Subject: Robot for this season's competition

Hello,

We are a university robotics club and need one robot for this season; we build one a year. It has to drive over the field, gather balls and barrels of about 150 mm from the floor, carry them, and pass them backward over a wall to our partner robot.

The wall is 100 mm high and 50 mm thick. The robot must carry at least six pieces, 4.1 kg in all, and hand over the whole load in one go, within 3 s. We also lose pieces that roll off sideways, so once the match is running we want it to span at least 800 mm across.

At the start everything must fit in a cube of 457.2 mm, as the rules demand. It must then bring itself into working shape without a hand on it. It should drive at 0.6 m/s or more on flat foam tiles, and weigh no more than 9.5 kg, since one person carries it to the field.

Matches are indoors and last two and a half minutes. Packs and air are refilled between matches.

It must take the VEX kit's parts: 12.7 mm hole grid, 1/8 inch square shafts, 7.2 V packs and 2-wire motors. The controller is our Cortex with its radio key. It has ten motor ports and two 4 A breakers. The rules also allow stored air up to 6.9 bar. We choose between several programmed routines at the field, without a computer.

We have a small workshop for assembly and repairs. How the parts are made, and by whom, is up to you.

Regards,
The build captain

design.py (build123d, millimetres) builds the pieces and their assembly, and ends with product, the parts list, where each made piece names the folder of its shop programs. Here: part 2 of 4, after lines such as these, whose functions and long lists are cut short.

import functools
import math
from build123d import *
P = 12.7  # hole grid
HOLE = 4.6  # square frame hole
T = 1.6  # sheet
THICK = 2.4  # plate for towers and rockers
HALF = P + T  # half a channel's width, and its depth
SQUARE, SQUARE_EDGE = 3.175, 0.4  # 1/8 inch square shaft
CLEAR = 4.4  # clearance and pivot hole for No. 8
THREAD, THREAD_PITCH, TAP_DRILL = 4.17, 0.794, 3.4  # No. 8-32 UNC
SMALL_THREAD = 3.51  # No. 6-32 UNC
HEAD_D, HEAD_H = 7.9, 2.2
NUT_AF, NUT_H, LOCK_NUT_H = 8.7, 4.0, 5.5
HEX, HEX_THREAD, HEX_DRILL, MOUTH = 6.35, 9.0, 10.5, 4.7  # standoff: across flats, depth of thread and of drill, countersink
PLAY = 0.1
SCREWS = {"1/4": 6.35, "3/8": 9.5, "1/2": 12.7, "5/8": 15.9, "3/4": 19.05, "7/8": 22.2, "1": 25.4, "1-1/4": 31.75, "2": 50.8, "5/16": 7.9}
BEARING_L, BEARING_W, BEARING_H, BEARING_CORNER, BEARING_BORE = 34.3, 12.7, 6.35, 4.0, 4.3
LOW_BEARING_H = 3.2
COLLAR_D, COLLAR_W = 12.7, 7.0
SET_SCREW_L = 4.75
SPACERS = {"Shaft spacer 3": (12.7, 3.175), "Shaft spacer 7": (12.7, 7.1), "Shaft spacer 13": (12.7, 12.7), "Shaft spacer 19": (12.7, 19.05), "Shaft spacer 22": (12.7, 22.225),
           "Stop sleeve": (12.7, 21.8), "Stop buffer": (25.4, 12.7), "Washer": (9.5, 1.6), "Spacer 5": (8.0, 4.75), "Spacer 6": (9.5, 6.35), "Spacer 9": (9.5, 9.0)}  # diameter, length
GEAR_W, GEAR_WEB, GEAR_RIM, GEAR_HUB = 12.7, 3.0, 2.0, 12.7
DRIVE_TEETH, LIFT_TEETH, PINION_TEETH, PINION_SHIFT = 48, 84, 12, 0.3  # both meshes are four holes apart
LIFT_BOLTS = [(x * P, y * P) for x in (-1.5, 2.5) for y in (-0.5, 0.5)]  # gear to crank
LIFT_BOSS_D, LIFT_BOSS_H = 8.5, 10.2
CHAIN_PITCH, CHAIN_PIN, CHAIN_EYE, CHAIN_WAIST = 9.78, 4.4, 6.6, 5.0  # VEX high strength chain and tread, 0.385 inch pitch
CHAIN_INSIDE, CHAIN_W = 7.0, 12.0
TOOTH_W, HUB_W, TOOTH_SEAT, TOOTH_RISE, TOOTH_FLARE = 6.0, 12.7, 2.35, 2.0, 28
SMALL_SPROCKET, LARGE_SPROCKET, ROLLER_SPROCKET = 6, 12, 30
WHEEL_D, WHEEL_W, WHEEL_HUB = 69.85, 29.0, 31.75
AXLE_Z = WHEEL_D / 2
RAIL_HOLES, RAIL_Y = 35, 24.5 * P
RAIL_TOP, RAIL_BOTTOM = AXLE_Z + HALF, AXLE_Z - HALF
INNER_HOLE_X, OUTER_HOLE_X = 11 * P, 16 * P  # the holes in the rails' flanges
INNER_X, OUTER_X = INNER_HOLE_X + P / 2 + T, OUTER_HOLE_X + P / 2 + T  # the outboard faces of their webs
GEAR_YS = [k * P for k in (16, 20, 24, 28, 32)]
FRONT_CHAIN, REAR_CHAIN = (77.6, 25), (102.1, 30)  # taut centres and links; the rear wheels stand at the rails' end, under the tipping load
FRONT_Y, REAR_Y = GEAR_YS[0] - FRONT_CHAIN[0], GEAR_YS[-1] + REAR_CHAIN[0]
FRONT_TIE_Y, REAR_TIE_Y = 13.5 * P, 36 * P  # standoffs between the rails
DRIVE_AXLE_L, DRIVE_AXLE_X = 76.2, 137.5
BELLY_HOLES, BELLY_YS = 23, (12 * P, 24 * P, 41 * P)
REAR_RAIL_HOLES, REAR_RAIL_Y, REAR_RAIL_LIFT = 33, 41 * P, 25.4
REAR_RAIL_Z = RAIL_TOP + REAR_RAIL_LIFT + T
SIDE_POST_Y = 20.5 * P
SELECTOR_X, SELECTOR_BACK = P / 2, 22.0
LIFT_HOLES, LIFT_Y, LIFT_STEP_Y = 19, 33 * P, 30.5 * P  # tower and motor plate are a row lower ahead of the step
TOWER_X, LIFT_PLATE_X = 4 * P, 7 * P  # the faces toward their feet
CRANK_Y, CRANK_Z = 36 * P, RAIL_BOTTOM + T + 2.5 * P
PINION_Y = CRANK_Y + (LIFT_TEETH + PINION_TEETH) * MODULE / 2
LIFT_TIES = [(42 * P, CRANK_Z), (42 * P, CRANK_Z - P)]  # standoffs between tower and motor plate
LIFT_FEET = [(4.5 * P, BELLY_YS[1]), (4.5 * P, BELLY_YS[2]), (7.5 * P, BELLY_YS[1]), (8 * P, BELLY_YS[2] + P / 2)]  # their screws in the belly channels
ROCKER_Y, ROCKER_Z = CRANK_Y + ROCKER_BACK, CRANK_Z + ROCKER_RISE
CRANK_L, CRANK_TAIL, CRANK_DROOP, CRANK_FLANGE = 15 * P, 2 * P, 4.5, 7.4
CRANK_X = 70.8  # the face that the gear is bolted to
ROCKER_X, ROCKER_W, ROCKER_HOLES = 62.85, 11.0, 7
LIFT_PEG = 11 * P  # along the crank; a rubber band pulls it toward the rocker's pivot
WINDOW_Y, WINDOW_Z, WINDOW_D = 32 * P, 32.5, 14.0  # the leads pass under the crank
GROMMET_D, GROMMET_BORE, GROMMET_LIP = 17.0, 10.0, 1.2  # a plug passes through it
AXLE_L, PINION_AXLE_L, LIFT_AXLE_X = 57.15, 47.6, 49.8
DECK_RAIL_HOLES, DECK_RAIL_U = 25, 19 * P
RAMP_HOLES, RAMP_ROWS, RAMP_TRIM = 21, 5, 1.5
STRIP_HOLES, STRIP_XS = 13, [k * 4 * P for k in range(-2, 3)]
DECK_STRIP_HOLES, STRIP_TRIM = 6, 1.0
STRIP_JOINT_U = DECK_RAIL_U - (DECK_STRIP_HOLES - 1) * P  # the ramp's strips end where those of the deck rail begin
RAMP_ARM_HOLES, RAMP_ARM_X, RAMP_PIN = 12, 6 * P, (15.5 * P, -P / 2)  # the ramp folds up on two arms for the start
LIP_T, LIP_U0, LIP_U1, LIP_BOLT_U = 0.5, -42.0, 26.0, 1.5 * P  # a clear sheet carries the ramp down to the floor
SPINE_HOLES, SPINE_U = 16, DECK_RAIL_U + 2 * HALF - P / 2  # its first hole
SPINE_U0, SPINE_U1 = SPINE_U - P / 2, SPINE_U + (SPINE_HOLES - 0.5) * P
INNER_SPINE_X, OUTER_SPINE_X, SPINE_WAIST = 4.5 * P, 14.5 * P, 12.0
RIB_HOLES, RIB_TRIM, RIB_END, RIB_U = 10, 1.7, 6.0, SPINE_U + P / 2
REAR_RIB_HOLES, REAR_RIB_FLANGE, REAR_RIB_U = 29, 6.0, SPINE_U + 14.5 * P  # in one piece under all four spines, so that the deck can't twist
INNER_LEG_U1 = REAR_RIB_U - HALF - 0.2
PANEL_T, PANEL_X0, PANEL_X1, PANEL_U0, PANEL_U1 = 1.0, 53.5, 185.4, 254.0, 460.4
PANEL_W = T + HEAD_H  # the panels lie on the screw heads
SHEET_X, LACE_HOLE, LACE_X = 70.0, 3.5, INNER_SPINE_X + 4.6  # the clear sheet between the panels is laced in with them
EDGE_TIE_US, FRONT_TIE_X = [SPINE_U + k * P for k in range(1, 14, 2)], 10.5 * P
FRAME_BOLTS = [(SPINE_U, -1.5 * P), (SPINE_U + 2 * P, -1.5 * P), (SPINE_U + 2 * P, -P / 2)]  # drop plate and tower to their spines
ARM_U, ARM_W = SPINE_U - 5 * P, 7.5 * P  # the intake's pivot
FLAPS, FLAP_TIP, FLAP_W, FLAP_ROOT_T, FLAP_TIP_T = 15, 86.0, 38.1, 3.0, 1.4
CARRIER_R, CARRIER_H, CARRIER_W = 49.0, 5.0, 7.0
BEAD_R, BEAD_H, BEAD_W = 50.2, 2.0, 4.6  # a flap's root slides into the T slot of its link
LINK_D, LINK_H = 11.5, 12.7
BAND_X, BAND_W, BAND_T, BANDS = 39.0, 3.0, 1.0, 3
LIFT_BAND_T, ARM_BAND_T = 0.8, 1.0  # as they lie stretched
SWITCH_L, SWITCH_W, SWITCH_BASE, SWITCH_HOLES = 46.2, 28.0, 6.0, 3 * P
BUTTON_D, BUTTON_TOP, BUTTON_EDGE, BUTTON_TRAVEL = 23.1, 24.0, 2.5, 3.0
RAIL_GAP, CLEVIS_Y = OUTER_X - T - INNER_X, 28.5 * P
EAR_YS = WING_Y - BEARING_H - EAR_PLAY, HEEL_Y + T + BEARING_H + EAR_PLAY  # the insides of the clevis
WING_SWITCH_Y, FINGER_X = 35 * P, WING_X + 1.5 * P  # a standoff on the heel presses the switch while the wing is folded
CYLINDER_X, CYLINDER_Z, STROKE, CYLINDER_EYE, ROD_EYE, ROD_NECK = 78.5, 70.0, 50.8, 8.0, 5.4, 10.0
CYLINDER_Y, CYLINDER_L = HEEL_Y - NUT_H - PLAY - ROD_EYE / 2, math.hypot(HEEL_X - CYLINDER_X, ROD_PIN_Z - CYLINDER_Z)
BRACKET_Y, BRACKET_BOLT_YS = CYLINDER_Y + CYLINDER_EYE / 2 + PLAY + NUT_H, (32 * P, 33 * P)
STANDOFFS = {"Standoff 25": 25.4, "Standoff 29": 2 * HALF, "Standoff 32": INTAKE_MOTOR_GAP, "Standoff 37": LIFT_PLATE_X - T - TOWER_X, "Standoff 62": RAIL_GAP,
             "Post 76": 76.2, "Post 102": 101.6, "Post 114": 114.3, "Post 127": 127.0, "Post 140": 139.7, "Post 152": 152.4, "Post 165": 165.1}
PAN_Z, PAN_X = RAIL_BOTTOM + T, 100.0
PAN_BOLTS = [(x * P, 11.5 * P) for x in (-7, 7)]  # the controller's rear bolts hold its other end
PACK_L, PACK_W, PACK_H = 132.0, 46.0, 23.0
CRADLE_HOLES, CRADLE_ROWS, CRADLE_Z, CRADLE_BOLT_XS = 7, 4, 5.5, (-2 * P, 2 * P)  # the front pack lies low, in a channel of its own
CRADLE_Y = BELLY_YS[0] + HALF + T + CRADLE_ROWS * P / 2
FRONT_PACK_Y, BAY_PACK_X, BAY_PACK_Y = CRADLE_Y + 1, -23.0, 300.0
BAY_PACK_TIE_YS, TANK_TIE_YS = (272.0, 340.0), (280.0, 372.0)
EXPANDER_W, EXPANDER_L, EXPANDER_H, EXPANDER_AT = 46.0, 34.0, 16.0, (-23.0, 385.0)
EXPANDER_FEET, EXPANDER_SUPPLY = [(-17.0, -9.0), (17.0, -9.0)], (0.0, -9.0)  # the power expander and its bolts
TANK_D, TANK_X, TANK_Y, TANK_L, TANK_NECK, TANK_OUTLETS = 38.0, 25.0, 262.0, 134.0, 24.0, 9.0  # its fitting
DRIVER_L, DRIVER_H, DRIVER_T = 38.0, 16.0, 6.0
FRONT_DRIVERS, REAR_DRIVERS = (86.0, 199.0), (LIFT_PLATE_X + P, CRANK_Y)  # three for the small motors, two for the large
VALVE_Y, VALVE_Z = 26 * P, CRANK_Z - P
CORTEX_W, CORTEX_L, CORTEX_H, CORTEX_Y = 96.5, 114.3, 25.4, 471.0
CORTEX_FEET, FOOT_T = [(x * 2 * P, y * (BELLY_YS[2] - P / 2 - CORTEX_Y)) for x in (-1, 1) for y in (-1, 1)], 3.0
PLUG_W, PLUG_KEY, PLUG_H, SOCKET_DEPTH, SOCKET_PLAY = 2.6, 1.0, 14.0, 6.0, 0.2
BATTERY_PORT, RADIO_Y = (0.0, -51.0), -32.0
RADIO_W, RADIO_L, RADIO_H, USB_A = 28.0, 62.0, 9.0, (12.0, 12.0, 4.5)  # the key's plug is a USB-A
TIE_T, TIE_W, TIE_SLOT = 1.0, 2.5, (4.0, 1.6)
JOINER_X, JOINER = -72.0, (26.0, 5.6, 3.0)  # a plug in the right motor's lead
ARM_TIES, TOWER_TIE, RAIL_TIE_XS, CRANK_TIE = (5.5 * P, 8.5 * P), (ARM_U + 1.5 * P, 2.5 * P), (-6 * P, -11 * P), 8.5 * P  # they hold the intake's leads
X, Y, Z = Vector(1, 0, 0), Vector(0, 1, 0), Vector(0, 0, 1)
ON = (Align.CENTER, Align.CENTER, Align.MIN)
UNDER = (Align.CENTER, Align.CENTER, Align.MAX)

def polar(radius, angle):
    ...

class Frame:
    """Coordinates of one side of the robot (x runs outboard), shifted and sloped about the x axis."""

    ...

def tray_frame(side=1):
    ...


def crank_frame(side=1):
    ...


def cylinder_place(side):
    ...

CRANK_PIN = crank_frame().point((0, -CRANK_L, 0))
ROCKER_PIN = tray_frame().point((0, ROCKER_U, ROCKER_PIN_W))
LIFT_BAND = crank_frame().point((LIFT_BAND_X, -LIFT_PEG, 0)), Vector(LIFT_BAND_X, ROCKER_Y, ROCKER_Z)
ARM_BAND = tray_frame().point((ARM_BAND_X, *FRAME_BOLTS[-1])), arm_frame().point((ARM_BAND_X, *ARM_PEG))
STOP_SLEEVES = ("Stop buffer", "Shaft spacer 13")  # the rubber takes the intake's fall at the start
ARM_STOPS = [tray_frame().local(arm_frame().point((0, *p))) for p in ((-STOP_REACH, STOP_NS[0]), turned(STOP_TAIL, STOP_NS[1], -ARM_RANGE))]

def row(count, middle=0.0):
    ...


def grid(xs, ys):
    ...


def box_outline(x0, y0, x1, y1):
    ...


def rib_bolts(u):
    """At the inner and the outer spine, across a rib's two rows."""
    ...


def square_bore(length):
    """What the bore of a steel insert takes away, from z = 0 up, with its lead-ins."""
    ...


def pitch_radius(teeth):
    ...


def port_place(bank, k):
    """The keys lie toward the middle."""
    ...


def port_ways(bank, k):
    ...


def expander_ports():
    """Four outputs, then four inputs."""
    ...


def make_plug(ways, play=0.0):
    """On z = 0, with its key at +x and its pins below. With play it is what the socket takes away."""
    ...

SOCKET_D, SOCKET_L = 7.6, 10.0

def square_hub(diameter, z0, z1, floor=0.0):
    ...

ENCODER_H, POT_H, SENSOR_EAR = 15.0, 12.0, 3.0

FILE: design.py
def sensor_case(width, length, radius, height):
    with BuildPart() as case:
        with BuildSketch():
            RectangleRounded(width, length, radius)
            Circle(SOCKET_D / 2 + 0.04, mode=Mode.SUBTRACT)
        extrude(amount=height)
        with Locations((-P, 0), (P, 0)):
            Hole(CLEAR / 2)
    return case.part


def make_encoder():
    with BuildPart() as encoder:
        add(sensor_case(43, 48, 16, ENCODER_H))
        with Locations((-P, 0, SENSOR_EAR), (P, 0, SENSOR_EAR)):
            Cylinder(HEAD_D / 2 + 0.5, ENCODER_H, align=ON, mode=Mode.SUBTRACT)
    return encoder.part


def make_encoder_hub():
    return square_hub(SOCKET_D, 0.1, ENCODER_H + 0.8)


def make_potentiometer():
    with BuildPart() as pot:
        add(sensor_case(34, 22, 7, POT_H))
        with Locations((-P, 0, SENSOR_EAR), (P, 0, SENSOR_EAR)):
            Box(13.5, 22, POT_H, align=ON, mode=Mode.SUBTRACT)
    return pot.part


def make_potentiometer_hub():
    return square_hub(SOCKET_D, 0.1, POT_H)


def make_switch_base():
    with BuildPart() as base:
        with BuildSketch():
            RectangleRounded(SWITCH_L, SWITCH_W, 2)
            with Locations((-SWITCH_HOLES / 2, 0), (SWITCH_HOLES / 2, 0)):
                Circle(CLEAR / 2, mode=Mode.SUBTRACT)
        extrude(amount=SWITCH_BASE)
    return base.part


def make_switch_cover():
    with BuildPart() as cover:
        with Locations((0, 0, SWITCH_BASE)):
            Box(SWITCH_W, SWITCH_W, 12, align=ON)
        fillet(cover.edges().group_by(Axis.Z)[-1].filter_by(Axis.Y), 3)
        with Locations((0, 0, SWITCH_BASE + 5)):
            Cylinder(BUTTON_D / 2 + 0.05, 12, align=ON, mode=Mode.SUBTRACT)
    return cover.part


def make_switch_button():
    with BuildPart() as button:
        with Locations((0, 0, BUTTON_TOP)):
            Cylinder(BUTTON_D / 2, 10, align=UNDER)
        fillet(button.edges().group_by(Axis.Z)[-1], BUTTON_EDGE)
    return button.part


OMNI_ROLLERS, OMNI_D, OMNI_L = 6, 13.0, 18.0


def omni_places():
    return [Rot(0, 0, (k + shift) * 360 / OMNI_ROLLERS) * Pos(WHEEL_D / 2 - OMNI_D / 2, 0, z) for shift, z in ((0, -WHEEL_W / 4), (0.5, WHEEL_W / 4)) for k in range(OMNI_ROLLERS)]


def make_wheel_hub():
    with BuildPart() as hub:
        Cylinder(WHEEL_D / 2 - 2.5, WHEEL_W)
        with Locations(*omni_places()):
            Box(OMNI_D + 1, OMNI_L, WHEEL_W / 2, mode=Mode.SUBTRACT)
        with Locations((0, 0, -WHEEL_W / 2), (0, 0, WHEEL_W / 2)):
            Cylinder(18, WHEEL_W - 6, mode=Mode.SUBTRACT)
        Cylinder(6.35, WHEEL_HUB)
        with Locations((0, 0, -WHEEL_HUB / 2)):
            add(square_bore(WHEEL_HUB), mode=Mode.SUBTRACT)
    return hub.part


def make_wheel_rollers():
    end = OMNI_D / 2 - WHEEL_D / 2 + math.sqrt(WHEEL_D**2 - OMNI_L**2) / 2
    with BuildPart() as roller:
        with BuildSketch():
            with BuildLine():
                Polyline((end, OMNI_L / 2), (0, OMNI_L / 2), (0, -OMNI_L / 2), (end, -OMNI_L / 2))
                ThreePointArc((end, -OMNI_L / 2), (OMNI_D / 2, 0), (end, OMNI_L / 2))
            make_face()
        revolve(axis=Axis.Y)
    return Part(Compound([roller.solid().moved(place) for place in omni_places()]).wrapped)


def chain_path(centres, links):
    """The pins of a chain round a large sprocket at the origin and a small one on +x. The large one has a seat on +y; the angle of a seat on the small one is given too."""
    r1, r2 = pitch_radius(LARGE_SPROCKET), pitch_radius(SMALL_SPROCKET)
    lean = math.degrees(math.asin((r1 - r2) / centres))
    wrap1, wrap2 = LARGE_SPROCKET * (0.5 + lean / 180), SMALL_SPROCKET * (0.5 - lean / 180)
    run, far = (links - wrap1 - wrap2) / 2, Vector(centres, 0)
    small = lambda s: 90 - lean - (s - run) * 360 / SMALL_SPROCKET
    pins = []
    first = -lean * LARGE_SPROCKET / 360
    for s in ((first + k) % links for k in range(links)):
        if s < run:
            pins.append(polar(r1, 90 - lean) * (1 - s / run) + (far + polar(r2, 90 - lean)) * (s / run))
        elif s < run + wrap2:
            pins.append(far + polar(r2, small(s)))
        elif s < 2 * run + wrap2:
            f = (s - run - wrap2) / run
            pins.append((far + polar(r2, lean - 90)) * (1 - f) + polar(r1, lean - 90) * f)
        else:
            pins.append(polar(r1, lean - 90 - (s - 2 * run - wrap2) * 360 / LARGE_SPROCKET))
    return pins, small(first)


def chain_loop(pins):
    """Acetal links, about z = 0: two side plates and a bar at each pin."""
    with BuildSketch() as plates:
        with Locations(*pins):
            Circle(CHAIN_EYE / 2)
        for a, b in zip(pins, pins[1:] + pins[:1]):
            with Locations(Location((a + b) / 2, math.degrees(math.atan2(b.Y - a.Y, b.X - a.X)))):
                Rectangle((b - a).length, CHAIN_WAIST)
    with BuildPart() as chain:
        for z in (-CHAIN_W / 2, CHAIN_INSIDE / 2):
            extrude(plates.sketch.moved(Pos(0, 0, z)), amount=(CHAIN_W - CHAIN_INSIDE) / 2, dir=Z)
        with Locations(*pins):
            Cylinder(CHAIN_PIN / 2, CHAIN_INSIDE)
    return chain.part


def make_chain(centres, links):
    return chain_loop(chain_path(centres, links)[0])


def flap_angles():
    return [k * 360 / FLAPS + 180 / ROLLER_SPROCKET for k in range(FLAPS)]


def make_flap():
    """x runs out from the roller's axis. It is moulded with a taper, and with a bead along its root."""
    half = [(BEAD_R, BEAD_W / 2), (BEAD_R + BEAD_H, BEAD_W / 2), (BEAD_R + BEAD_H, FLAP_ROOT_T / 2), (CARRIER_R + CARRIER_H, FLAP_ROOT_T / 2), (FLAP_TIP, FLAP_TIP_T / 2)]
    with BuildPart() as flap:
        with BuildSketch():
            Polygon(*half, *((r, -y) for r, y in reversed(half)), align=None)
        extrude(amount=FLAP_W / 2, both=True)
    return flap.part


def make_track():
    """Thirty links; every second one is a conveyor link, with a T slot for a flap."""
    with BuildPart() as track:
        add(chain_loop([polar(pitch_radius(ROLLER_SPROCKET), k * 360 / ROLLER_SPROCKET) for k in range(ROLLER_SPROCKET)]))
        with PolarLocations(CARRIER_R + CARRIER_H / 2, FLAPS, flap_angles()[0]):
            Box(CARRIER_H, CARRIER_W, FLAP_W)
        with PolarLocations(0, FLAPS, flap_angles()[0]):
            add(make_flap(), mode=Mode.SUBTRACT)
    return track.part


PISTON_X, PISTON_L, CYLINDER_PORTS = 76.0, 6.0, (12.5, 93.5)


def make_cylinder_barrel():
    """The rear eye at the origin, its pin along z, the rod along +x."""
    with BuildPart() as barrel:
        with BuildSketch():
            Polygon((7, 0), (107, 0), (107, 4.75), (99, 4.75), (99, 7), (88, 7), (88, 5.65), (18, 5.65), (18, 7), (7, 7), align=None)
        revolve(axis=Axis.X)
        with BuildSketch():
            Circle(5.5)
            Rectangle(8, 9, align=(Align.MIN, Align.CENTER))
            Circle(CLEAR / 2, mode=Mode.SUBTRACT)
        extrude(amount=CYLINDER_EYE / 2, both=True)
        with BuildSketch():
            Polygon((PISTON_X - STROKE, 0), (107, 0), (107, 2.04), (PISTON_X + PISTON_L, 2.04), (PISTON_X + PISTON_L, 5.04), (PISTON_X - STROKE, 5.04), align=None)
        revolve(axis=Axis.X, mode=Mode.SUBTRACT)
        with Locations(*((x, 0, 6) for x in CYLINDER_PORTS)):  # push-in ports
            Cylinder(3.5, 8, align=ON)
    return barrel.part


def make_cylinder_rod():
    neck = CYLINDER_L - ROD_NECK
    with BuildPart() as rod:
        with BuildSketch():
            Polygon((PISTON_X, 0), (CYLINDER_L - 4, 0), (CYLINDER_L - 4, 2.6), (neck, 2.6), (neck, 2), (PISTON_X + PISTON_L, 2), (PISTON_X + PISTON_L, 5), (PISTON_X, 5), align=None)
        revolve(axis=Axis.X)
        with Locations((CYLINDER_L, 0)):
            Cylinder(5.5, ROD_EYE)
            Hole(CLEAR / 2)
    return rod.part


def make_air_valve():
    """Its back on z = 0, three push-in ports toward +y."""
    with BuildPart() as valve:
        Box(45, 24, 10, align=ON)
        chamfer(valve.edges().filter_by(Axis.Z), 1)
        with Locations((-P, 0), (P, 0)):
            Hole(SMALL_THREAD / 2, 7)
        with BuildSketch(Plane.XZ.offset(-12)):
            with Locations((-P, 5), (0, 5), (P, 5)):
                Circle(3.5)
        extrude(amount=-5)
    return valve.part


def make_air_tank():
    """Along +z. The fitting in its front end has the fill valve on +y, the shut-off tap on +x and two push-in outlets."""
    with BuildPart() as tank:
        with BuildSketch(Plane.XZ):
            Polygon((0, 0), (TANK_D / 2 - 4, 0), (TANK_D / 2, 4), (TANK_D / 2, TANK_L - 4), (TANK_D / 2 - 4, TANK_L), (6, TANK_L), (6, TANK_L + 3), (0, TANK_L + 3), align=None)
        revolve(axis=Axis.Z)
        with BuildSketch():
            RegularPolygon(6, 6)
        extrude(amount=-4)
        Cylinder(4.5, TANK_NECK - 6, align=UNDER)
        with Locations((0, 0, -TANK_NECK / 2)):
            Cylinder(3.8, 13, rotation=(-90, 0, 0), align=ON)
            Cylinder(2.5, 12, rotation=(0, 90, 0), align=ON)
        with Locations((0, 0, -TANK_NECK)):
            with GridLocations(TANK_OUTLETS, 0, 2, 1):
                Cylinder(3.5, 8, align=ON)
    return tank.part


def make_grommet():
    """Its groove takes a sheet that lies on z = 0."""
    with BuildPart() as grommet:
        with Locations((0, 0, T / 2)):
            Cylinder(GROMMET_D / 2, T + 2 * GROMMET_LIP)
        fillet(grommet.edges().filter_by(GeomType.CIRCLE), 0.8)
        with BuildSketch():
            Circle(GROMMET_D / 2 + 1)
            Circle(WINDOW_D / 2, mode=Mode.SUBTRACT)
        extrude(amount=T, mode=Mode.SUBTRACT)
        Hole(GROMMET_BORE / 2)
    return grommet.part


def rounded_block(length, width, height, radius):
    with BuildPart() as block:
        Box(length, width, height, align=ON)
        fillet(block.edges().filter_by(Axis.X), radius)
    return block.part


def make_battery():
    return rounded_block(PACK_L, PACK_W, PACK_H, 4)


def make_motor_driver():
    """The motor's plug goes into its end at +x."""
    with BuildPart() as driver:
        add(rounded_block(DRIVER_L, DRIVER_T, DRIVER_H, 1))
        with Locations(driver_socket()):
            add(make_plug(2, SOCKET_PLAY), mode=Mode.SUBTRACT)
    return driver.part


def driver_socket():
    return Plane((DRIVER_L / 2 - SOCKET_DEPTH, 0, DRIVER_H / 2), x_dir=Z, z_dir=X).location


def make_lead_joiner():
    return rounded_block(*JOINER, 0.6)


LINK_STUD = 6.35


def make_rubber_link():
    with BuildPart() as link:
        Cylinder(LINK_D / 2, LINK_H, align=ON)
        fillet(link.edges().filter_by(GeomType.CIRCLE), 0.8)
        with Locations((0, 0, -LINK_STUD)):
            Cylinder(THREAD / 2, LINK_H + 2 * LINK_STUD, align=ON)
    return link.part


def band(outline, width=TIE_W, thickness=TIE_T, head=None):
    """A tie or rubber band, drawn tight round an outline."""
    with BuildPart() as loop:
        with BuildSketch() as inside:
            Polygon(*outline, align=None)
        with BuildSketch(mode=Mode.PRIVATE) as outside:
            add(inside.sketch)
            offset(amount=thickness)
        extrude(outside.sketch, amount=width / 2, both=True)
        if head:
            with Locations(head):
                Box(4, 3, width + 1.5)
        extrude(inside.sketch, amount=width, both=True, mode=Mode.SUBTRACT)
    return loop.part


def make_rubber_band():
    return band([(-2 * P, -T), (T, -T), (2 * T, 0), (2 * T, P), (T, 2 * P), (0, 2 * P), (-2 * P, 0)], BAND_W, BAND_T)


def make_spring_band(ends, radii, thickness):
    """Bands stretched over two pegs, at the origin and on +z; their turns are drawn as one loop."""
    length = (ends[1] - ends[0]).length
    lean = math.degrees(math.asin((radii[0] - radii[1]) / length))
    with BuildPart() as loop:
        with BuildSketch(Plane.YZ):
            for grow, mode in ((thickness, Mode.ADD), (0, Mode.SUBTRACT)):
                r0, r1 = (r + grow for r in radii)
                with BuildLine():
                    a, b = polar(r0, lean), polar(r1, lean) + Vector(0, length)
                    ThreePointArc((-a.X, a.Y), (0, -r0), a)
                    Line(a, b)
                    ThreePointArc(b, (0, length + r1), (-b.X, b.Y))
                    Line((-b.X, b.Y), (-a.X, a.Y))
                make_face(mode=mode)
        extrude(amount=BAND_W / 2, both=True)
    return loop.part


def make_lift_band():
    return make_spring_band(LIFT_BAND, [SPACERS["Spacer 5"][0] / 2] * 2, LIFT_BAND_T)


def make_arm_band():
    return make_spring_band(ARM_BAND, [HEX / 2 / math.cos(math.radians(30)), SPACERS["Spacer 5"][0] / 2], ARM_BAND_T)


def make_edge_tie():
    """Round the panel's edge, and through clear sheet and spine."""
    x, top, low = LACE_X - TIE_T / 2, PANEL_W + PANEL_T, (HOLE - P) / 2
    return band([(PANEL_X0, top), (PANEL_X0, T), (INNER_SPINE_X - T - 0.05, low), (INNER_SPINE_X + T + 0.05, low), (x, -T - 0.05), (x, top)])


def make_front_tie():
    x = (P - TIE_T) / 2
    return band(box_outline(-x, -T, x, PANEL_W + PANEL_T), head=(0, -T - 1.5))


def make_lead_tie(sheet=T):
    """Through two holes of a web, round the bar between them and the leads above it."""
    x = (P - HOLE) / 2
    return band([(-x, -sheet), (x, -sheet), (x, 6.5), (x - 1.3, 7.8), (1.3 - x, 7.8), (-x, 6.5)], head=(0, -sheet - 1.5))


def make_cross_tie():
    """Through an outer hole of the cross angle, round its edge at the origin and the leads on it."""
    half = [(T / 2, (HOLE - P) / 2), (T / 2, -0.5), (5, 0.5), (5, 4.5), (3, 6.5)]
    return band(half + [(-x, y) for x, y in reversed(half)], head=(0, 8))


def make_crank_tie():
    """Through the crank's web, round its lower flange and the leads in the corner; x runs inboard from the web's back."""
    high, deep = -(P + HOLE) / 2, T + CRANK_FLANGE
    return band([(0, high), (0, -HALF), (deep, -HALF), (deep, -P / 2), (T + 2, -P / 2), (T, high)], head=(deep + 2, -P / 2 - 3))


def make_rail_tie():
    """Through the deck rail's web and flange, and round the leads in front of it."""
    front, web, low = DECK_RAIL_U - HALF - 7.8, DECK_RAIL_U - (P + HOLE) / 2 + 0.1, -6.6
    return band([(front, 0), (front, low), (DECK_RAIL_U - P + 0.2, low), (web, -T - 0.2), (web, 0)])


def make_battery_tie():
    """Its head lies on top, where a finger can release it."""
    return band(box_outline(-PACK_W / 2, -T, PACK_W / 2, PACK_H), 3.6, head=(0, PACK_H + 1.5))


def make_cradle_tie():
    x = CRADLE_HOLES * P / 2
    return band([(-x, -T), (x, -T), (PACK_L / 2, 0), (PACK_L / 2, PACK_H), (-PACK_L / 2, PACK_H), (-PACK_L / 2, 0)], 3.6, head=(-2 * P, PACK_H + 1.5))


def make_driver_tie(width, height):
    return band(box_outline(-width / 2, -T, width / 2, height), 3.6, head=(0, -T - 1.5))


def make_tank_tie():
    radius = TANK_D / 2 / math.cos(math.radians(7.5))
    arc = [polar(radius, a) + Vector(0, TANK_D / 2) for a in range(-30, 211, 15)]
    return band([(-10.5, -T), (10.5, -T), *((p.X, p.Y) for p in arc)], 3.6, head=(0, -T - 1.5))


# ================================================================ where each copy sits, on which body, and in which order it is put in
PLACES, BODIES, JOINS, STEPS, NAMED = {}, {"base": []}, [], [[]], {}
SIDES = {"right": 1, "left": -1}
PLUGGED = {"motor": range(1, 11), "digital": (1, 2, 3, 4, 5, 6, 7, 11, 12), "analogue": (1, 2, 8)}
SPRINGS = []


def put(piece, body, places, way=None, travel=30.0, how=None):
    """One step of assembly: copies of a piece, which come from `way`."""
    names = []
    for place in places if isinstance(places, list) else [places]:
        PLACES.setdefault(piece, []).append(place)
        names.append(last(piece))
    BODIES.setdefault(body, []).extend(names)
    STEPS[-1].append({"put": names, **({"in_place": how} if how else {"from": list(way), "travel": travel} if way else {})})
    return names if isinstance(places, list) else names[0]


def last(piece):
    return f"{piece}-{len(PLACES[piece])}"


def comes_by(f, *moves):
    """The way of the last step's copies, from their place outward, where it isn't one straight move."""
    STEPS[-1][-1] = {"put": STEPS[-1][-1]["put"], "path": [list(f.way(move)) for move in moves]}


def begin():
    STEPS.append([])


def finish(group):
    steps = STEPS.pop()
    STEPS[0].append({"group": group, "steps": steps})


def mount(group, way=None, travel=60.0):
    STEPS[-1].append({"put": ["@" + group], **({"from": list(way), "travel": travel} if way else {})})


def square_to(way):
    return Y if abs(way.X) > 0.5 else X


def screws(f, body, points, way, size, piece=None):
    """Screws whose heads bear at the points; their shanks run along `way`."""
    return put(piece or f"Screw {size}", body, [f.place(p, x=square_to(way), z=-way) for p in points], f.way(-way), SCREWS[size] + 1)


def nuts(f, body, points, way, piece="Keps nut", corners=None, travel=7.0):
    return put(piece, body, [f.place(p, x=corners or square_to(way), z=way) for p in points], f.way(way), travel)


def bolts(f, body, points, way, grip, corners=None):
    """Screws and keps nuts through a grip."""
    screws(f, body, points, way, next(size for size, length in SCREWS.items() if length > grip + NUT_H + 0.5))
    nuts(f, body, [Vector(p) + way * grip for p in points], way, corners=corners)


def stack(f, body, at, way, pieces, spin=None, travel=40.0):
    """Spacers, one on the other, from `at` on; gives the point where they end."""
    at = Vector(at)
    for piece in pieces:
        put(piece, body, f.place(at, x=spin or square_to(way), z=way), f.way(way), travel)
        at += way * SPACERS[piece][1]
    return at


def flat_of(phase):
    """A shaft along x, turned by phase: the way that its topmost flat faces."""
    return Y.rotate(Axis.X, (phase - 45) % 90 + 45)


def collar(f, body, at, way, up, travel=25.0, shaft=SQUARE):
    """Its set screw bears on the side of the shaft that faces `up`."""
    put("Collar", body, f.place(at, x=up, z=way), f.way(way), travel)
    put("Set screw", body, f.place(Vector(at) + way * (COLLAR_W / 2) + up * (shaft / 2 + SET_SCREW_L), x=way, z=up), f.way(up), 6)


def bearing(f, body, middle, way, along=Y, piece="Bearing"):
    put(piece, body, f.place(middle, x=along, z=way), f.way(way), 8)


def bearings(f, body, points, way, along=Y, grip=T, heads_on_block=False, end_hole=False):
    """Bearing flats that stand on a face toward `way`, bolted through it. The shaft runs in the middle hole, or in the end hole."""
    middle, holes = (P, (P, 2 * P)) if end_hole else (0, (-P, P))
    put("Bearing", body, [f.place(Vector(p) + along * middle, x=along, z=way) for p in points], f.way(way), 8)
    head, shank = (way * BEARING_H, -way) if heads_on_block else (way * -grip, way)
    bolts(f, body, [Vector(p) + along * d + head for p in points for d in holes], shank, grip + BEARING_H, corners=along)


def motor(f, body, shaft, size, at, way, along, phase=0.0, low_bearing=False):
    """A motor on the face at `at`; its shaft points along `way`. Its screws may also hold a bearing on the sheet's other side."""
    at = Vector(at)
    case = put(f"Motor {size}", body, f.place(at, x=along, z=way), f.way(-way), 15)
    output = join_step(f"Motor {size} output", shaft, f.place(at, x=flat_of(phase), z=way))
    if low_bearing:
        bearing(f, body, at + along * P + way * T, way, along, "Low bearing")
    grip, screw = (T + LOW_BEARING_H, ("3/8", "Long motor screw")) if low_bearing else (T, ("1/4", "Motor screw"))
    screws(f, body, [at + along * d + way * grip for d in (P, 2 * P)], -way, *screw)
    return [case, output]


def join_step(piece, body, place):
    """Another part of the bought unit that the last step put in."""
    name = put(piece, body, place)
    STEPS[-1].pop()
    STEPS[-1][-1]["put"].append(name)
    return name


def pivot(f, body, head, way, size, spacer=None, grip=T):
    """A screw that stands in a sheet with a jam nut, and its spacer; gives the point where they end."""
    screws(f, body, [head], way, size)
    nuts(f, body, [Vector(head) + way * grip], way, travel=30)
    return stack(f, body, Vector(head) + way * (grip + NUT_H), way, [spacer] if spacer else [], travel=30)


def plug_in(piece, socket, places, way):
    JOINS.extend([name, socket, "press"] for name in put(piece, "base", places, way, 14))


def drivers(f, at, places, way, piece):
    """Motor drivers along y, tied down together; the motors' plugs come from `way`."""
    names = []
    for place in places:
        names.append(put("Motor driver", "base", place, Z))
        plug_in("Motor plug", names[-1], [place * driver_socket()], way)
    tie(piece, "base", [f.place(at, x=X, y=Z)], *names)

def spring_band(piece, f, bodies, ends):
    """Hooked over both its pegs."""
    name = put(piece, bodies[0], f.place(ends[0], x=X, z=(ends[1] - ends[0]).normalized()), how="wound")
    SPRINGS.append({"copy": name, "from": [bodies[0], list(f.point(ends[0]))], "to": [bodies[1], list(f.point(ends[1]))]})


def drive_side(name, side):
    f, inside = Frame(side), INNER_X - T
    shafts = [f"{name} gear {k + 1}" for k in range(len(GEAR_YS))]
    phases = [90 + k % 2 * 180 / DRIVE_TEETH for k in range(len(GEAR_YS))]
    axles = [(f"{name} front wheel", FRONT_Y, chain_path(*FRONT_CHAIN)[1]), (f"{name} rear wheel", REAR_Y, chain_path(*REAR_CHAIN)[1])]
    begin()
    put("Drive rail", "base", f.place((OUTER_X, RAIL_Y, AXLE_Z), x=Y, z=-X))
    for piece, y in (("Post 127", SIDE_POST_Y), ("Standoff 25", REAR_RAIL_Y - P / 2)):
        put(piece, "base", f.place((OUTER_HOLE_X, y, RAIL_TOP), x=Y, z=Z), Z)
        screws(f, "base", [(OUTER_HOLE_X, y, RAIL_TOP - T)], Z, "3/8")
    screws(f, "base", [(OUTER_HOLE_X, SIDE_POST_Y, RAIL_TOP + STANDOFFS["Post 127"])], -Z, "1/4")
    bump_switch(f, "base", (OUTER_HOLE_X, WING_SWITCH_Y, RAIL_TOP), Z, Y, f"{name} wing button", "Wing switch cover")
    NAMED[name, "wing button"] = last("Switch button")
    bolts(f, "base", [(OUTER_HOLE_X, WING_SWITCH_Y + d * SWITCH_HOLES / 2, RAIL_TOP + SWITCH_BASE) for d in (-1, 1)], -Z, SWITCH_BASE + T, corners=Y)
    bearings(f, "base", [(OUTER_X - T, y, AXLE_Z) for y in (FRONT_Y, *GEAR_YS[:3], REAR_Y)], -X)
    put("Wing clevis", "base", f.place((OUTER_X, CLEVIS_Y, AXLE_Z), x=Z, z=X), f.way(X))
    for y in GEAR_YS[3:]:
        bearing(f, "base", (OUTER_X - T, y, AXLE_Z), -X)
        for at in (y - P, y + P):
            clevis = T * (at < EAR_YS[1])
            bolts(f, "base", [(OUTER_X + clevis, at, AXLE_Z)], -X, clevis + T + BEARING_H)
    finish(f"{name} outer rail")

    begin()
    put("Drive rail", "base", f.place((INNER_X, RAIL_Y, AXLE_Z), x=Y, z=-X))
    put("Standoff 25", "base", f.place((INNER_HOLE_X, REAR_RAIL_Y + P / 2, RAIL_TOP), x=Y, z=Z), Z)
    screws(f, "base", [(INNER_HOLE_X, REAR_RAIL_Y + P / 2, RAIL_TOP - T)], Z, "3/8")
    bearings(f, "base", [(inside, y, AXLE_Z) for y in (FRONT_Y, REAR_Y)], -X)
    bearing(f, "base", (inside, GEAR_YS[2], AXLE_Z), -X)
    put("Encoder", "base", f.place((INNER_X, GEAR_YS[2], AXLE_Z), x=Y, z=X), f.way(X))
    join_step("Encoder hub", shafts[2], f.place((INNER_X, GEAR_YS[2], AXLE_Z), x=flat_of(phases[2]), z=X))
    bolts(f, "base", [(INNER_X + SENSOR_EAR, GEAR_YS[2] + d, AXLE_Z) for d in (-P, P)], -X, SENSOR_EAR + T + BEARING_H)
    ties = grid([FRONT_TIE_Y], row(2, AXLE_Z)) + [(REAR_TIE_Y, AXLE_Z)]
    put("Standoff 62", "base", [f.place((INNER_X, y, z), x=Y, z=X) for y, z in ties], f.way(X))
    screws(f, "base", [(inside, y, z) for y, z in ties], X, "3/8")
    NAMED[name, "drive motors"] = [motor(f, "base", shafts[k], size, (inside, GEAR_YS[k], AXLE_Z), X, along, phases[k]) for k, size, along in ((0, "269", Y), (1, "269", Y), (3, "269", -Y), (4, "393", -Y))]
    hub_x = INNER_X + SPACERS["Shaft spacer 3"][1] + PLAY
    gear_x = hub_x + HUB_W
    for body, y, phase in [*zip(shafts, GEAR_YS, phases), *axles]:
        spin = Y.rotate(Axis.X, phase)
        put("Drive axle", body, f.place((DRIVE_AXLE_X, y, AXLE_Z), x=spin, z=X), f.way(X), 30)
        if y != GEAR_YS[2]:
            stack(f, body, (INNER_X + PLAY, y, AXLE_Z), X, ["Shaft spacer 3"] + ["Shaft spacer 13"] * (y in GEAR_YS[1:-1]), travel=70)
        if y not in GEAR_YS[1:-1]:
            NAMED[body, "sprocket"] = put("Sprocket 12" if y in GEAR_YS else "Sprocket 6", body, f.place((hub_x + HUB_W / 2, y, AXLE_Z), x=spin, z=X), f.way(X), 70)
    for end, y, way in (("Front", GEAR_YS[0], -Y), ("Rear", GEAR_YS[-1], Y)):
        NAMED[name, end] = put(f"{end} drive chain", "base", f.place((hub_x + HUB_W / 2, y, AXLE_Z), x=way, y=X.cross(way)), how="wound")  # laid on open, then its last link is snapped shut
    for body, y, phase in zip(shafts, GEAR_YS, phases):
        NAMED[body, "gear"] = put("Drive gear", body, f.place((gear_x, y, AXLE_Z), x=Y.rotate(Axis.X, phase), z=X), f.way(X), 55)
        stack(f, body, (gear_x + GEAR_W, y, AXLE_Z), X, ["Shaft spacer 19"], travel=45)
    for body, y, phase in axles:
        place = f.place((gear_x + WHEEL_HUB / 2, y, AXLE_Z), x=Y.rotate(Axis.X, phase), z=X)
        put("Wheel hub", body, place, f.way(X), 55)
        NAMED[body, "tyre"] = join_step("Wheel rollers", body, place)
    for body, y, phase in [*zip(shafts, GEAR_YS, phases), *axles]:
        collar(f, body, (gear_x + WHEEL_HUB, y, AXLE_Z), X, flat_of(phase))
    mount(f"{name} outer rail", f.way(X), 25)
    screws(f, "base", [(OUTER_X, y, z) for y, z in ties], -X, "3/8")
    finish(f"{name} drive")


def grommet(f, x, sheet):
    JOINS.append([put("Grommet", "base", f.place((x, WINDOW_Y, WINDOW_Z), x=Y, z=X), f.way(-X), 8), sheet, "snap"])


def lift_side(name, side):
    f, c, crank, pinion = Frame(side), crank_frame(side), f"{name} crank", f"{name} pinion"
    plate_x, bearing_x, web_x = LIFT_PLATE_X - T, TOWER_X + BEARING_H, CRANK_X - T
    axle, pinion_axle, rocker = Vector(0, CRANK_Y, CRANK_Z), Vector(0, PINION_Y, CRANK_Z), Vector(0, ROCKER_Y, ROCKER_Z)
    phase = 180 / PINION_TEETH - CRANK_DROOP * LIFT_TEETH / PINION_TEETH
    begin()
    peg = ["Washer", "Spacer 5", "Shaft spacer 7"]
    head = Vector(web_x - sum(SPACERS[piece][1] for piece in peg), -LIFT_PEG, 0)
    screws(c, crank, [head], X, "7/8")
    stack(c, crank, head, X, peg, travel=25)
    NAMED[crank] = put("Crank", crank, c.place((CRANK_X, (CRANK_TAIL - CRANK_L - P) / 2, 0), x=Y, z=-X), c.way(X))
    nuts(c, crank, [(CRANK_X, -LIFT_PEG, 0)], X)
    bearings(c, crank, [(web_x, -CRANK_L, 0)], -X, heads_on_block=True, end_hole=True)
    NAMED[crank, "gear"] = put("Lift gear", crank, c.place((CRANK_X, 0, 0), x=-Y, z=X), c.way(X))
    bolts(c, crank, [(CRANK_X + LIFT_BOSS_H, -x, y) for x, y in LIFT_BOLTS], -X, LIFT_BOSS_H + T)
    finish(crank)

    begin()
    grommet(f, plate_x, put(f"Lift motor plate {name}", "base", f.place((LIFT_PLATE_X, LIFT_Y, RAIL_BOTTOM), y=X, z=Z)))
    screws(f, "base", [(x, y, RAIL_BOTTOM + T) for x, y in LIFT_FEET[2:]], -Z, "3/8")
    at = Vector(*REAR_DRIVERS, PAN_Z)
    drivers(f, at, [f.place(at + X * (k * DRIVER_T / 2), x=Y, z=Z) for k in (-1, 1)], Y, "Rear driver tie")
    bearing(f, "base", axle + X * LIFT_PLATE_X, X)
    put("Potentiometer", "base", f.place(axle + X * (LIFT_PLATE_X + BEARING_H), x=Y, z=X), f.way(X))
    join_step("Potentiometer hub", crank, c.place((LIFT_PLATE_X + BEARING_H, 0, 0), x=Y, z=X))
    bolts(f, "base", [axle + (plate_x, d, 0) for d in (-P, P)], X, T + BEARING_H + SENSOR_EAR, corners=Z)
    NAMED[name, "lift motor"] = motor(f, "base", pinion, "393", pinion_axle + X * LIFT_PLATE_X, -X, -Z, phase, low_bearing=True)
    put("Air valve", "base", f.place((LIFT_PLATE_X, VALVE_Y, VALVE_Z), y=Z, z=X), f.way(X))
    screws(f, "base", [(plate_x, VALVE_Y + d, VALVE_Z) for d in (-P, P)], X, "1/4", "Motor screw")
    begin()
    put("Cylinder bracket" if side > 0 else "Cylinder bracket left", "base", f.place((LIFT_PLATE_X + T, BRACKET_Y + T, CYLINDER_Z), y=Y, z=-X))
    pivot(f, "base", (CYLINDER_X, BRACKET_Y + T, CYLINDER_Z), -Y, "7/8")
    finish(f"{name} cylinder bracket")
    mount(f"{name} cylinder bracket", f.way(X))
    bolts(f, "base", [(plate_x, y, CRANK_Z) for y in BRACKET_BOLT_YS], X, 2 * T)
    place = cylinder_place(side)
    NAMED[name, "cylinder"] = [put("Cylinder barrel", f"{name} cylinder", place, -Y, 14), join_step("Cylinder rod", f"{name} rod", place)]
    comes_by(f, Y * -17, Z * 40)
    nuts(f, "base", [(CYLINDER_X, CYLINDER_Y - CYLINDER_EYE / 2 - PLAY, CYLINDER_Z)], -Y, "Lock nut")
    finish(f"{name} motor plate")

    begin()
    grommet(f, TOWER_X - T, put(f"Lift tower {name}", "base", f.place((TOWER_X, LIFT_Y, RAIL_BOTTOM), y=X, z=Z)))
    screws(f, "base", [(x, y, RAIL_BOTTOM + T) for x, y in LIFT_FEET[:2]], -Z, "3/8")
    bearings(f, "base", [axle + X * TOWER_X, pinion_axle + X * TOWER_X], X, heads_on_block=True)
    put("Standoff 37", "base", [f.place((TOWER_X, y, z), x=Z, z=X) for y, z in LIFT_TIES], f.way(X))
    screws(f, "base", [(TOWER_X - T, y, z) for y, z in LIFT_TIES], X, "3/8")
    screws(f, "base", [rocker + X * (TOWER_X - T)], X, "2")
    stack(f, "base", rocker + X * TOWER_X, X, ["Shaft spacer 7", "Spacer 5"], travel=55)
    ends = ROCKER_PIN + X * ROCKER_X, rocker + X * ROCKER_X
    put("Rocker", f"{name} rocker", f.place((ends[0] + ends[1] + X * THICK) / 2, x=(ends[1] - ends[0]).normalized(), z=X), f.way(X), 45)
    stack(f, "base", rocker + X * (plate_x - SPACERS["Stop sleeve"][1]), X, ["Stop sleeve"])
    NAMED[name, "lift stop"] = last("Stop sleeve")
    put("Short axle", crank, c.place((LIFT_AXLE_X, 0, 0), x=Y, z=X), f.way(X))
    collar(c, crank, (bearing_x + PLAY, 0, 0), X, Z, 55)
    stack(c, crank, (bearing_x + PLAY + COLLAR_W, 0, 0), X, ["Spacer 5"], travel=50)
    put("Pinion axle", pinion, f.place(pinion_axle + X * LIFT_AXLE_X, x=flat_of(phase), z=X), f.way(X))
    collar(f, pinion, pinion_axle + X * (bearing_x + PLAY), X, flat_of(phase), 45)
    mount(crank, f.way(X), 55)
    stack(c, crank, (CRANK_X + GEAR_W, 0, 0), X, ["Shaft spacer 3"])
    at = stack(f, pinion, pinion_axle + X * (bearing_x + PLAY + COLLAR_W), X, ["Spacer 6"])
    NAMED[pinion, "gear"] = put("Pinion", pinion, f.place(at, x=flat_of(phase), z=X), f.way(X))
    mount(f"{name} motor plate", f.way(X), 25)
    screws(f, "base", [(LIFT_PLATE_X, y, z) for y, z in LIFT_TIES], -X, "3/8")
    nuts(f, "base", [rocker + X * LIFT_PLATE_X], X, "Lock nut")
    finish(f"{name} lift")


def base():
    f = Frame()
    put("Belly channel", "base", f.place((0, BELLY_YS[0], RAIL_BOTTOM), x=X, z=-Z))
    for name, side in SIDES.items():
        mount(f"{name} drive", Z)
    put("Belly channel", "base", [f.place((0, y, RAIL_BOTTOM), x=X, z=-Z) for y in BELLY_YS[1:]], -Z)
    for side in SIDES.values():
        ys = [y for middle in BELLY_YS for y in row(2, middle)]
        nuts(Frame(side), "base", [(INNER_HOLE_X, y, RAIL_BOTTOM + T) for y in ys], Z, corners=X)
        comes_by(Frame(side), X * -25, Z * 40)
        screws(Frame(side), "base", [(INNER_HOLE_X, y, RAIL_BOTTOM - T) for y in ys], Z, "5/16")

    cradle = put("Battery cradle", "base", Pos(0, CRADLE_Y, CRADLE_Z), Z)
    bolts(f, "base", [(x, BELLY_YS[0] + HALF + T, RAIL_BOTTOM - T - P / 2) for x in CRADLE_BOLT_XS], -Y, 2 * T)

    begin()
    put("Belly pan", "base", Pos(0, 0, PAN_Z - T / 2))
    cortex = put("Controller", "base", Pos(0, CORTEX_Y, PAN_Z), Z)
    feet = [(x, CORTEX_Y + y, PAN_Z + FOOT_T) for x, y in CORTEX_FEET]
    bolts(f, "base", feet[::2], -Z, FOOT_T + T)
    sockets = Pos(0, CORTEX_Y, PAN_Z + CORTEX_H - SOCKET_DEPTH)
    for piece, ways in (("Plug", 3), ("Motor plug", 2)):
        plug_in(piece, cortex, [sockets * port_place(bank, k) for bank, used in PLUGGED.items() for k in used if port_ways(bank, k) == ways], Z)
    plug_in("Power plug", cortex, [sockets * Pos(*BATTERY_PORT)], Z)
    plug_in("Radio", cortex, [Pos(0, CORTEX_Y + RADIO_Y, PAN_Z + CORTEX_H - RADIO_H / 2)], Y)
    expander = put("Power expander", "base", Pos(*EXPANDER_AT, PAN_Z), Z)
    bolts(f, "base", [Vector(*EXPANDER_AT, PAN_Z + FOOT_T) + foot for foot in EXPANDER_FEET], -Z, FOOT_T + T)
    sockets = Pos(*EXPANDER_AT, PAN_Z + EXPANDER_H - SOCKET_DEPTH)
    plug_in("Plug", expander, [sockets * place for place in expander_ports()], Z)
    plug_in("Power plug", expander, [sockets * Pos(*EXPANDER_SUPPLY)], Z)
    pack = put("Battery", "base", f.place((BAY_PACK_X, BAY_PACK_Y, PAN_Z), x=Y, z=Z), Z)
    tank = put("Air tank", "base", f.place((TANK_X, TANK_Y, PAN_Z + TANK_D / 2), y=Z, z=Y), Z, 45)
    tie("Battery tie", "base", [f.place((BAY_PACK_X, y, PAN_Z), x=X, y=Z) for y in BAY_PACK_TIE_YS], pack)
    tie("Tank tie", "base", [f.place((TANK_X, y, PAN_Z), x=X, y=Z) for y in TANK_TIE_YS], tank)
    for s in map(Frame, SIDES.values()):
        at = Vector(*FRONT_DRIVERS, PAN_Z)
        drivers(s, at, [s.place(at + (-DRIVER_H / 2, 0, (k + 0.5) * DRIVER_T), x=-Y, z=X) for k in range(3)], -Y, "Driver tie")
    finish("pan")
    mount("pan", Z, 90)
    bolts(f, "base", [(x, y, PAN_Z) for x, y in PAN_BOLTS], -Z, 2 * T)
    bolts(f, "base", feet[1::2], -Z, FOOT_T + 2 * T)
    pack = put("Battery", "base", Pos(0, FRONT_PACK_Y, CRADLE_Z + T), Z)
    tie("Cradle tie", "base", [f.place((0, FRONT_PACK_Y, CRADLE_Z + T), x=X, y=Z)], pack, cradle)


def rear_rail():
    f, selector = Frame(), Vector(SELECTOR_X, REAR_RAIL_Y, REAR_RAIL_Z)
    begin()
    put("Rear rail", "base", f.place((0, REAR_RAIL_Y + P, REAR_RAIL_Z), y=-Y, z=-Z))
    put("Selector plate", "base", Pos(selector + Z * (T / 2)), Z)
    place = f.place(selector - Z * T, x=X, z=-Z)
    NAMED["selector"] = [put("Potentiometer", "base", place, -Z), join_step("Potentiometer hub", "selector", place)]
    bolts(f, "base", [selector + (d, 0, T) for d in (-P, P)], -Z, 2 * T + SENSOR_EAR)
    put("Selector shaft", "selector", Pos(selector - Z * (T + POT_H + COLLAR_W + 1)), Z)
    for at, way in ((selector + Z * (T + PLAY), Z), (selector - Z * (T + POT_H + PLAY), -Z)):
        collar(f, "selector", at, way, Y)
    finish("rear rail")
    mount("rear rail", Z)
    for side in SIDES.values():
        screws(Frame(side), "base", [(INNER_HOLE_X, REAR_RAIL_Y + P / 2, REAR_RAIL_Z), (OUTER_HOLE_X, REAR_RAIL_Y - P / 2, REAR_RAIL_Z)], -Z, "3/8")


def tie(piece, body, places, *held):
    JOINS.extend([name, other, "tie"] for name in put(piece, body, places, how="tied") for other in held)


def bump_switch(f, body, at, way, along, button_body=None, cover="Switch cover"):
    place = f.place(at, x=along, z=way)
    put("Switch base", body, place, f.way(way))
    join_step(cover, body, place)
    join_step("Switch button", button_body or body, place)


def deck(name, side):
    """One half of the deck's frame, with the studs for crank, rocker, ramp and intake."""
    f, t = Frame(side), tray_frame(side)
    tower_x, post_u, (band_u, band_w) = OUTER_SPINE_X + T, SPINE_U - 2 * P, FRAME_BOLTS[-1]
    begin()
    put(f"Inner spine {name}", "tray", t.place((INNER_SPINE_X, (SPINE_U0 + INNER_LEG_U1) / 2, T), y=X, z=-Z))
    put("Drop plate", "tray", t.place((INNER_SPINE_X + T / 2, 0, 0), x=Y, y=Z), t.way(X))
    bolts(t, "tray", [(INNER_SPINE_X + T, u, w) for u, w in FRAME_BOLTS], -X, 2 * T)
    NAMED[name, "rib"] = put("Rib", "tray", t.place(((INNER_SPINE_X + OUTER_SPINE_X) / 2, RIB_U, 0), x=X, z=-Z), t.way(X))
    put("Spine", "tray", t.place((OUTER_SPINE_X, (SPINE_U0 + SPINE_U1) / 2, T), y=-X, z=-Z), t.way(X))
    for pair, inward in zip(rib_bolts(RIB_U), (X, -X)):
        bolts(t, "tray", [(x, u, T) for x, u in pair], -Z, 2 * T, corners=Y)
        comes_by(t, Z * -7, inward * 25, Z * -40)
    pivot(f, "tray", CRANK_PIN + X * INNER_SPINE_X, X, "7/8")
    pivot(f, "tray", ROCKER_PIN + X * (INNER_SPINE_X - T), X, "3/4", "Washer")
    pivot(t, "tray", (INNER_SPINE_X, *RAMP_PIN), X, "7/8", "Spacer 5")
    put("Intake tower", "tray", t.place((tower_x + THICK / 2, 0, 0), x=Y, y=Z), t.way(X))
    bolts(t, "tray", [(tower_x + THICK, u, w) for u, w in FRAME_BOLTS[:-1]], -X, THICK + T, corners=Z)
    put("Standoff 25", "tray", t.place((tower_x + THICK, band_u, band_w), x=Y, z=X), t.way(X))
    screws(t, "tray", [(OUTER_SPINE_X, band_u, band_w)], X, "3/8")
    screws(t, "tray", [stack(t, "tray", (tower_x + THICK + STANDOFFS["Standoff 25"], band_u, band_w), X, ["Washer"])], -X, "3/8")
    put("Corner bracket", "tray", t.place((tower_x, post_u + P / 2, 0), y=-Z, z=-X), t.way(-Y))
    bolts(t, "tray", [(OUTER_SPINE_X, post_u + P, w) for w in row(2, -P)], X, THICK + T, corners=Z)
    post(t, "tray", (OUTER_SPINE_X - P / 2, post_u, T), "Post 102")
    for stop, sleeve, (u, w) in zip(("rest", "top"), STOP_SLEEVES, ARM_STOPS):
        nuts(t, "tray", [pivot(t, "tray", (tower_x, u, w), X, "1", sleeve, THICK)], X, "Lock nut")
        NAMED[name, stop] = last(sleeve)
    pivot(t, "tray", (tower_x, ARM_U, ARM_W), X, "1-1/4", "Spacer 9", THICK)
    NAMED[name, "tower"] = last("Intake tower")
    finish(f"{name} deck")


def ramp():
    t, inside, middles = tray_frame(), RAMP_ARM_X - P / 2, [(k + 0.5) * RAMP_ROWS * P for k in range(2)]
    for s in map(tray_frame, SIDES.values()):
        put("Ramp arm", "ramp", s.place((inside, RAMP_PIN[0] - (RAMP_ARM_HOLES - 1) * P / 2, T), y=X, z=-Z))
        comes_by(s, X * 11.4, Z * 30)
        nuts(s, "tray", [(inside + PLAY, *RAMP_PIN)], X, "Lock nut", travel=12)
    put("Ramp plate", "ramp", t.place((0, middles[1], 1.5 * T), x=X, z=Z), t.way(Z))
    NAMED["ramp stop"] = [last("Ramp plate"), last("Drop plate")]
    bolts(t, "ramp", [(x, middles[1] + 2 * P, 2 * T) for x in (-RAMP_ARM_X, RAMP_ARM_X)], -Z, 2 * T, corners=Y)
    put("Ramp strip", "ramp", [t.place((x, STRIP_JOINT_U - STRIP_HOLES * P / 2, T / 2), x=Y, z=Z) for x in STRIP_XS], t.way(-Z))
    bolts(t, "ramp", [(x, middles[1] + 2 * P, 2 * T) for x in STRIP_XS], -Z, 2 * T)
    put("Ramp plate", "ramp", t.place((0, middles[0], 1.5 * T), x=X, z=Z), t.way(Z))
    bolts(t, "ramp", [(x, middles[0] + 2 * P, 2 * T) for x in (-RAMP_ARM_X, *STRIP_XS[1::2], RAMP_ARM_X)], -Z, 2 * T, corners=Y)
    put("Ramp lip", "ramp", t.place((0, 0, 2 * T + LIP_T / 2), x=X, z=Z), t.way(Z))
    bolts(t, "ramp", [(x, LIP_BOLT_U, 2 * T + LIP_T) for x in STRIP_XS[::2]], -Z, 2 * T + LIP_T)


def tray():
    t = tray_frame()
    for name, side in SIDES.items():
        deck(name, side)
    begin()
    put("Deck rail", "tray", t.place((0, DECK_RAIL_U, 0), x=X, z=-Z))
    for name, side in SIDES.items():
        mount(f"{name} deck", t.way(-Z), 130)
        bolts(tray_frame(side), "tray", [(x, DECK_RAIL_U + P, -T - P / 2) for x in (7 * P, 11 * P)], Y, 2 * T)
        comes_by(t, Y * 7, Z * -40)
    put("Rear rib", "tray", t.place((0, REAR_RIB_U, 0), x=X, z=-Z), t.way(-Z))
    bolts(t, "tray", [(s * x, u, T) for s in SIDES.values() for pair in rib_bolts(REAR_RIB_U) for x, u in pair], -Z, 2 * T, corners=Y)
    put("Deck strip", "tray", [t.place((x, STRIP_JOINT_U + DECK_STRIP_HOLES * P / 2, T / 2), x=Y, z=Z) for x in STRIP_XS], t.way(Z))
    bolts(t, "tray", [(x, u, T) for x in STRIP_XS for u in row(2, DECK_RAIL_U)], -Z, 2 * T)
    ramp()
    for name, side in SIDES.items():
        f = Frame(side)
        mount(f"{name} lift")
        comes_by(f, X * 22, Z * -130)  # crank and rocker slide on to their studs
        nuts(f, "tray", [CRANK_PIN + X * (CRANK_X + PLAY)], X, "Lock nut")
        comes_by(f, X * 10, Z * -30)
        nuts(f, "tray", [ROCKER_PIN + X * (ROCKER_X + THICK + PLAY)], X, "Lock nut")
        comes_by(f, X * 60, Z * -80)
    put("Deck sheet", "tray", t.place((0, 0, 1.5 * T), x=X, y=Y), t.way(Z))
    for name, side in SIDES.items():
        t = tray_frame(side)
        panel = put("Deck panel", "tray", t.place((0, 0, PANEL_W + PANEL_T / 2), x=X, y=Y), t.way(Z))
        tie("Edge tie", "tray", [t.place((0, u, 0), x=X, y=Z) for u in EDGE_TIE_US], panel)
        tie("Front tie", "tray", [t.place((FRONT_TIE_X, SPINE_U, 0), x=X, y=Z)], panel, NAMED[name, "rib"])
    t, c = tray_frame(), crank_frame(-1)
    tie("Tower tie", "tray", [t.place((-OUTER_SPINE_X - T - THICK, *TOWER_TIE), x=Y, y=-X)], NAMED["left", "tower"])
    tie("Rail tie", "tray", [t.place((x, 0, 0), x=Y, y=Z) for x in RAIL_TIE_XS], "Deck rail-1")
    tie("Crank tie", "left crank", [c.place((CRANK_X, -CRANK_TIE, 0), x=-X, y=Z)], NAMED["left crank"])
    finish("tray and lift")
    mount("tray and lift", Z, 200)
    nuts(Frame(), "base", [(s * x, y, RAIL_BOTTOM - T) for s in SIDES.values() for x, y in LIFT_FEET], -Z)
    for name, side in SIDES.items():
        spring_band("Lift band", Frame(side), (f"{name} crank", "base"), LIFT_BAND)
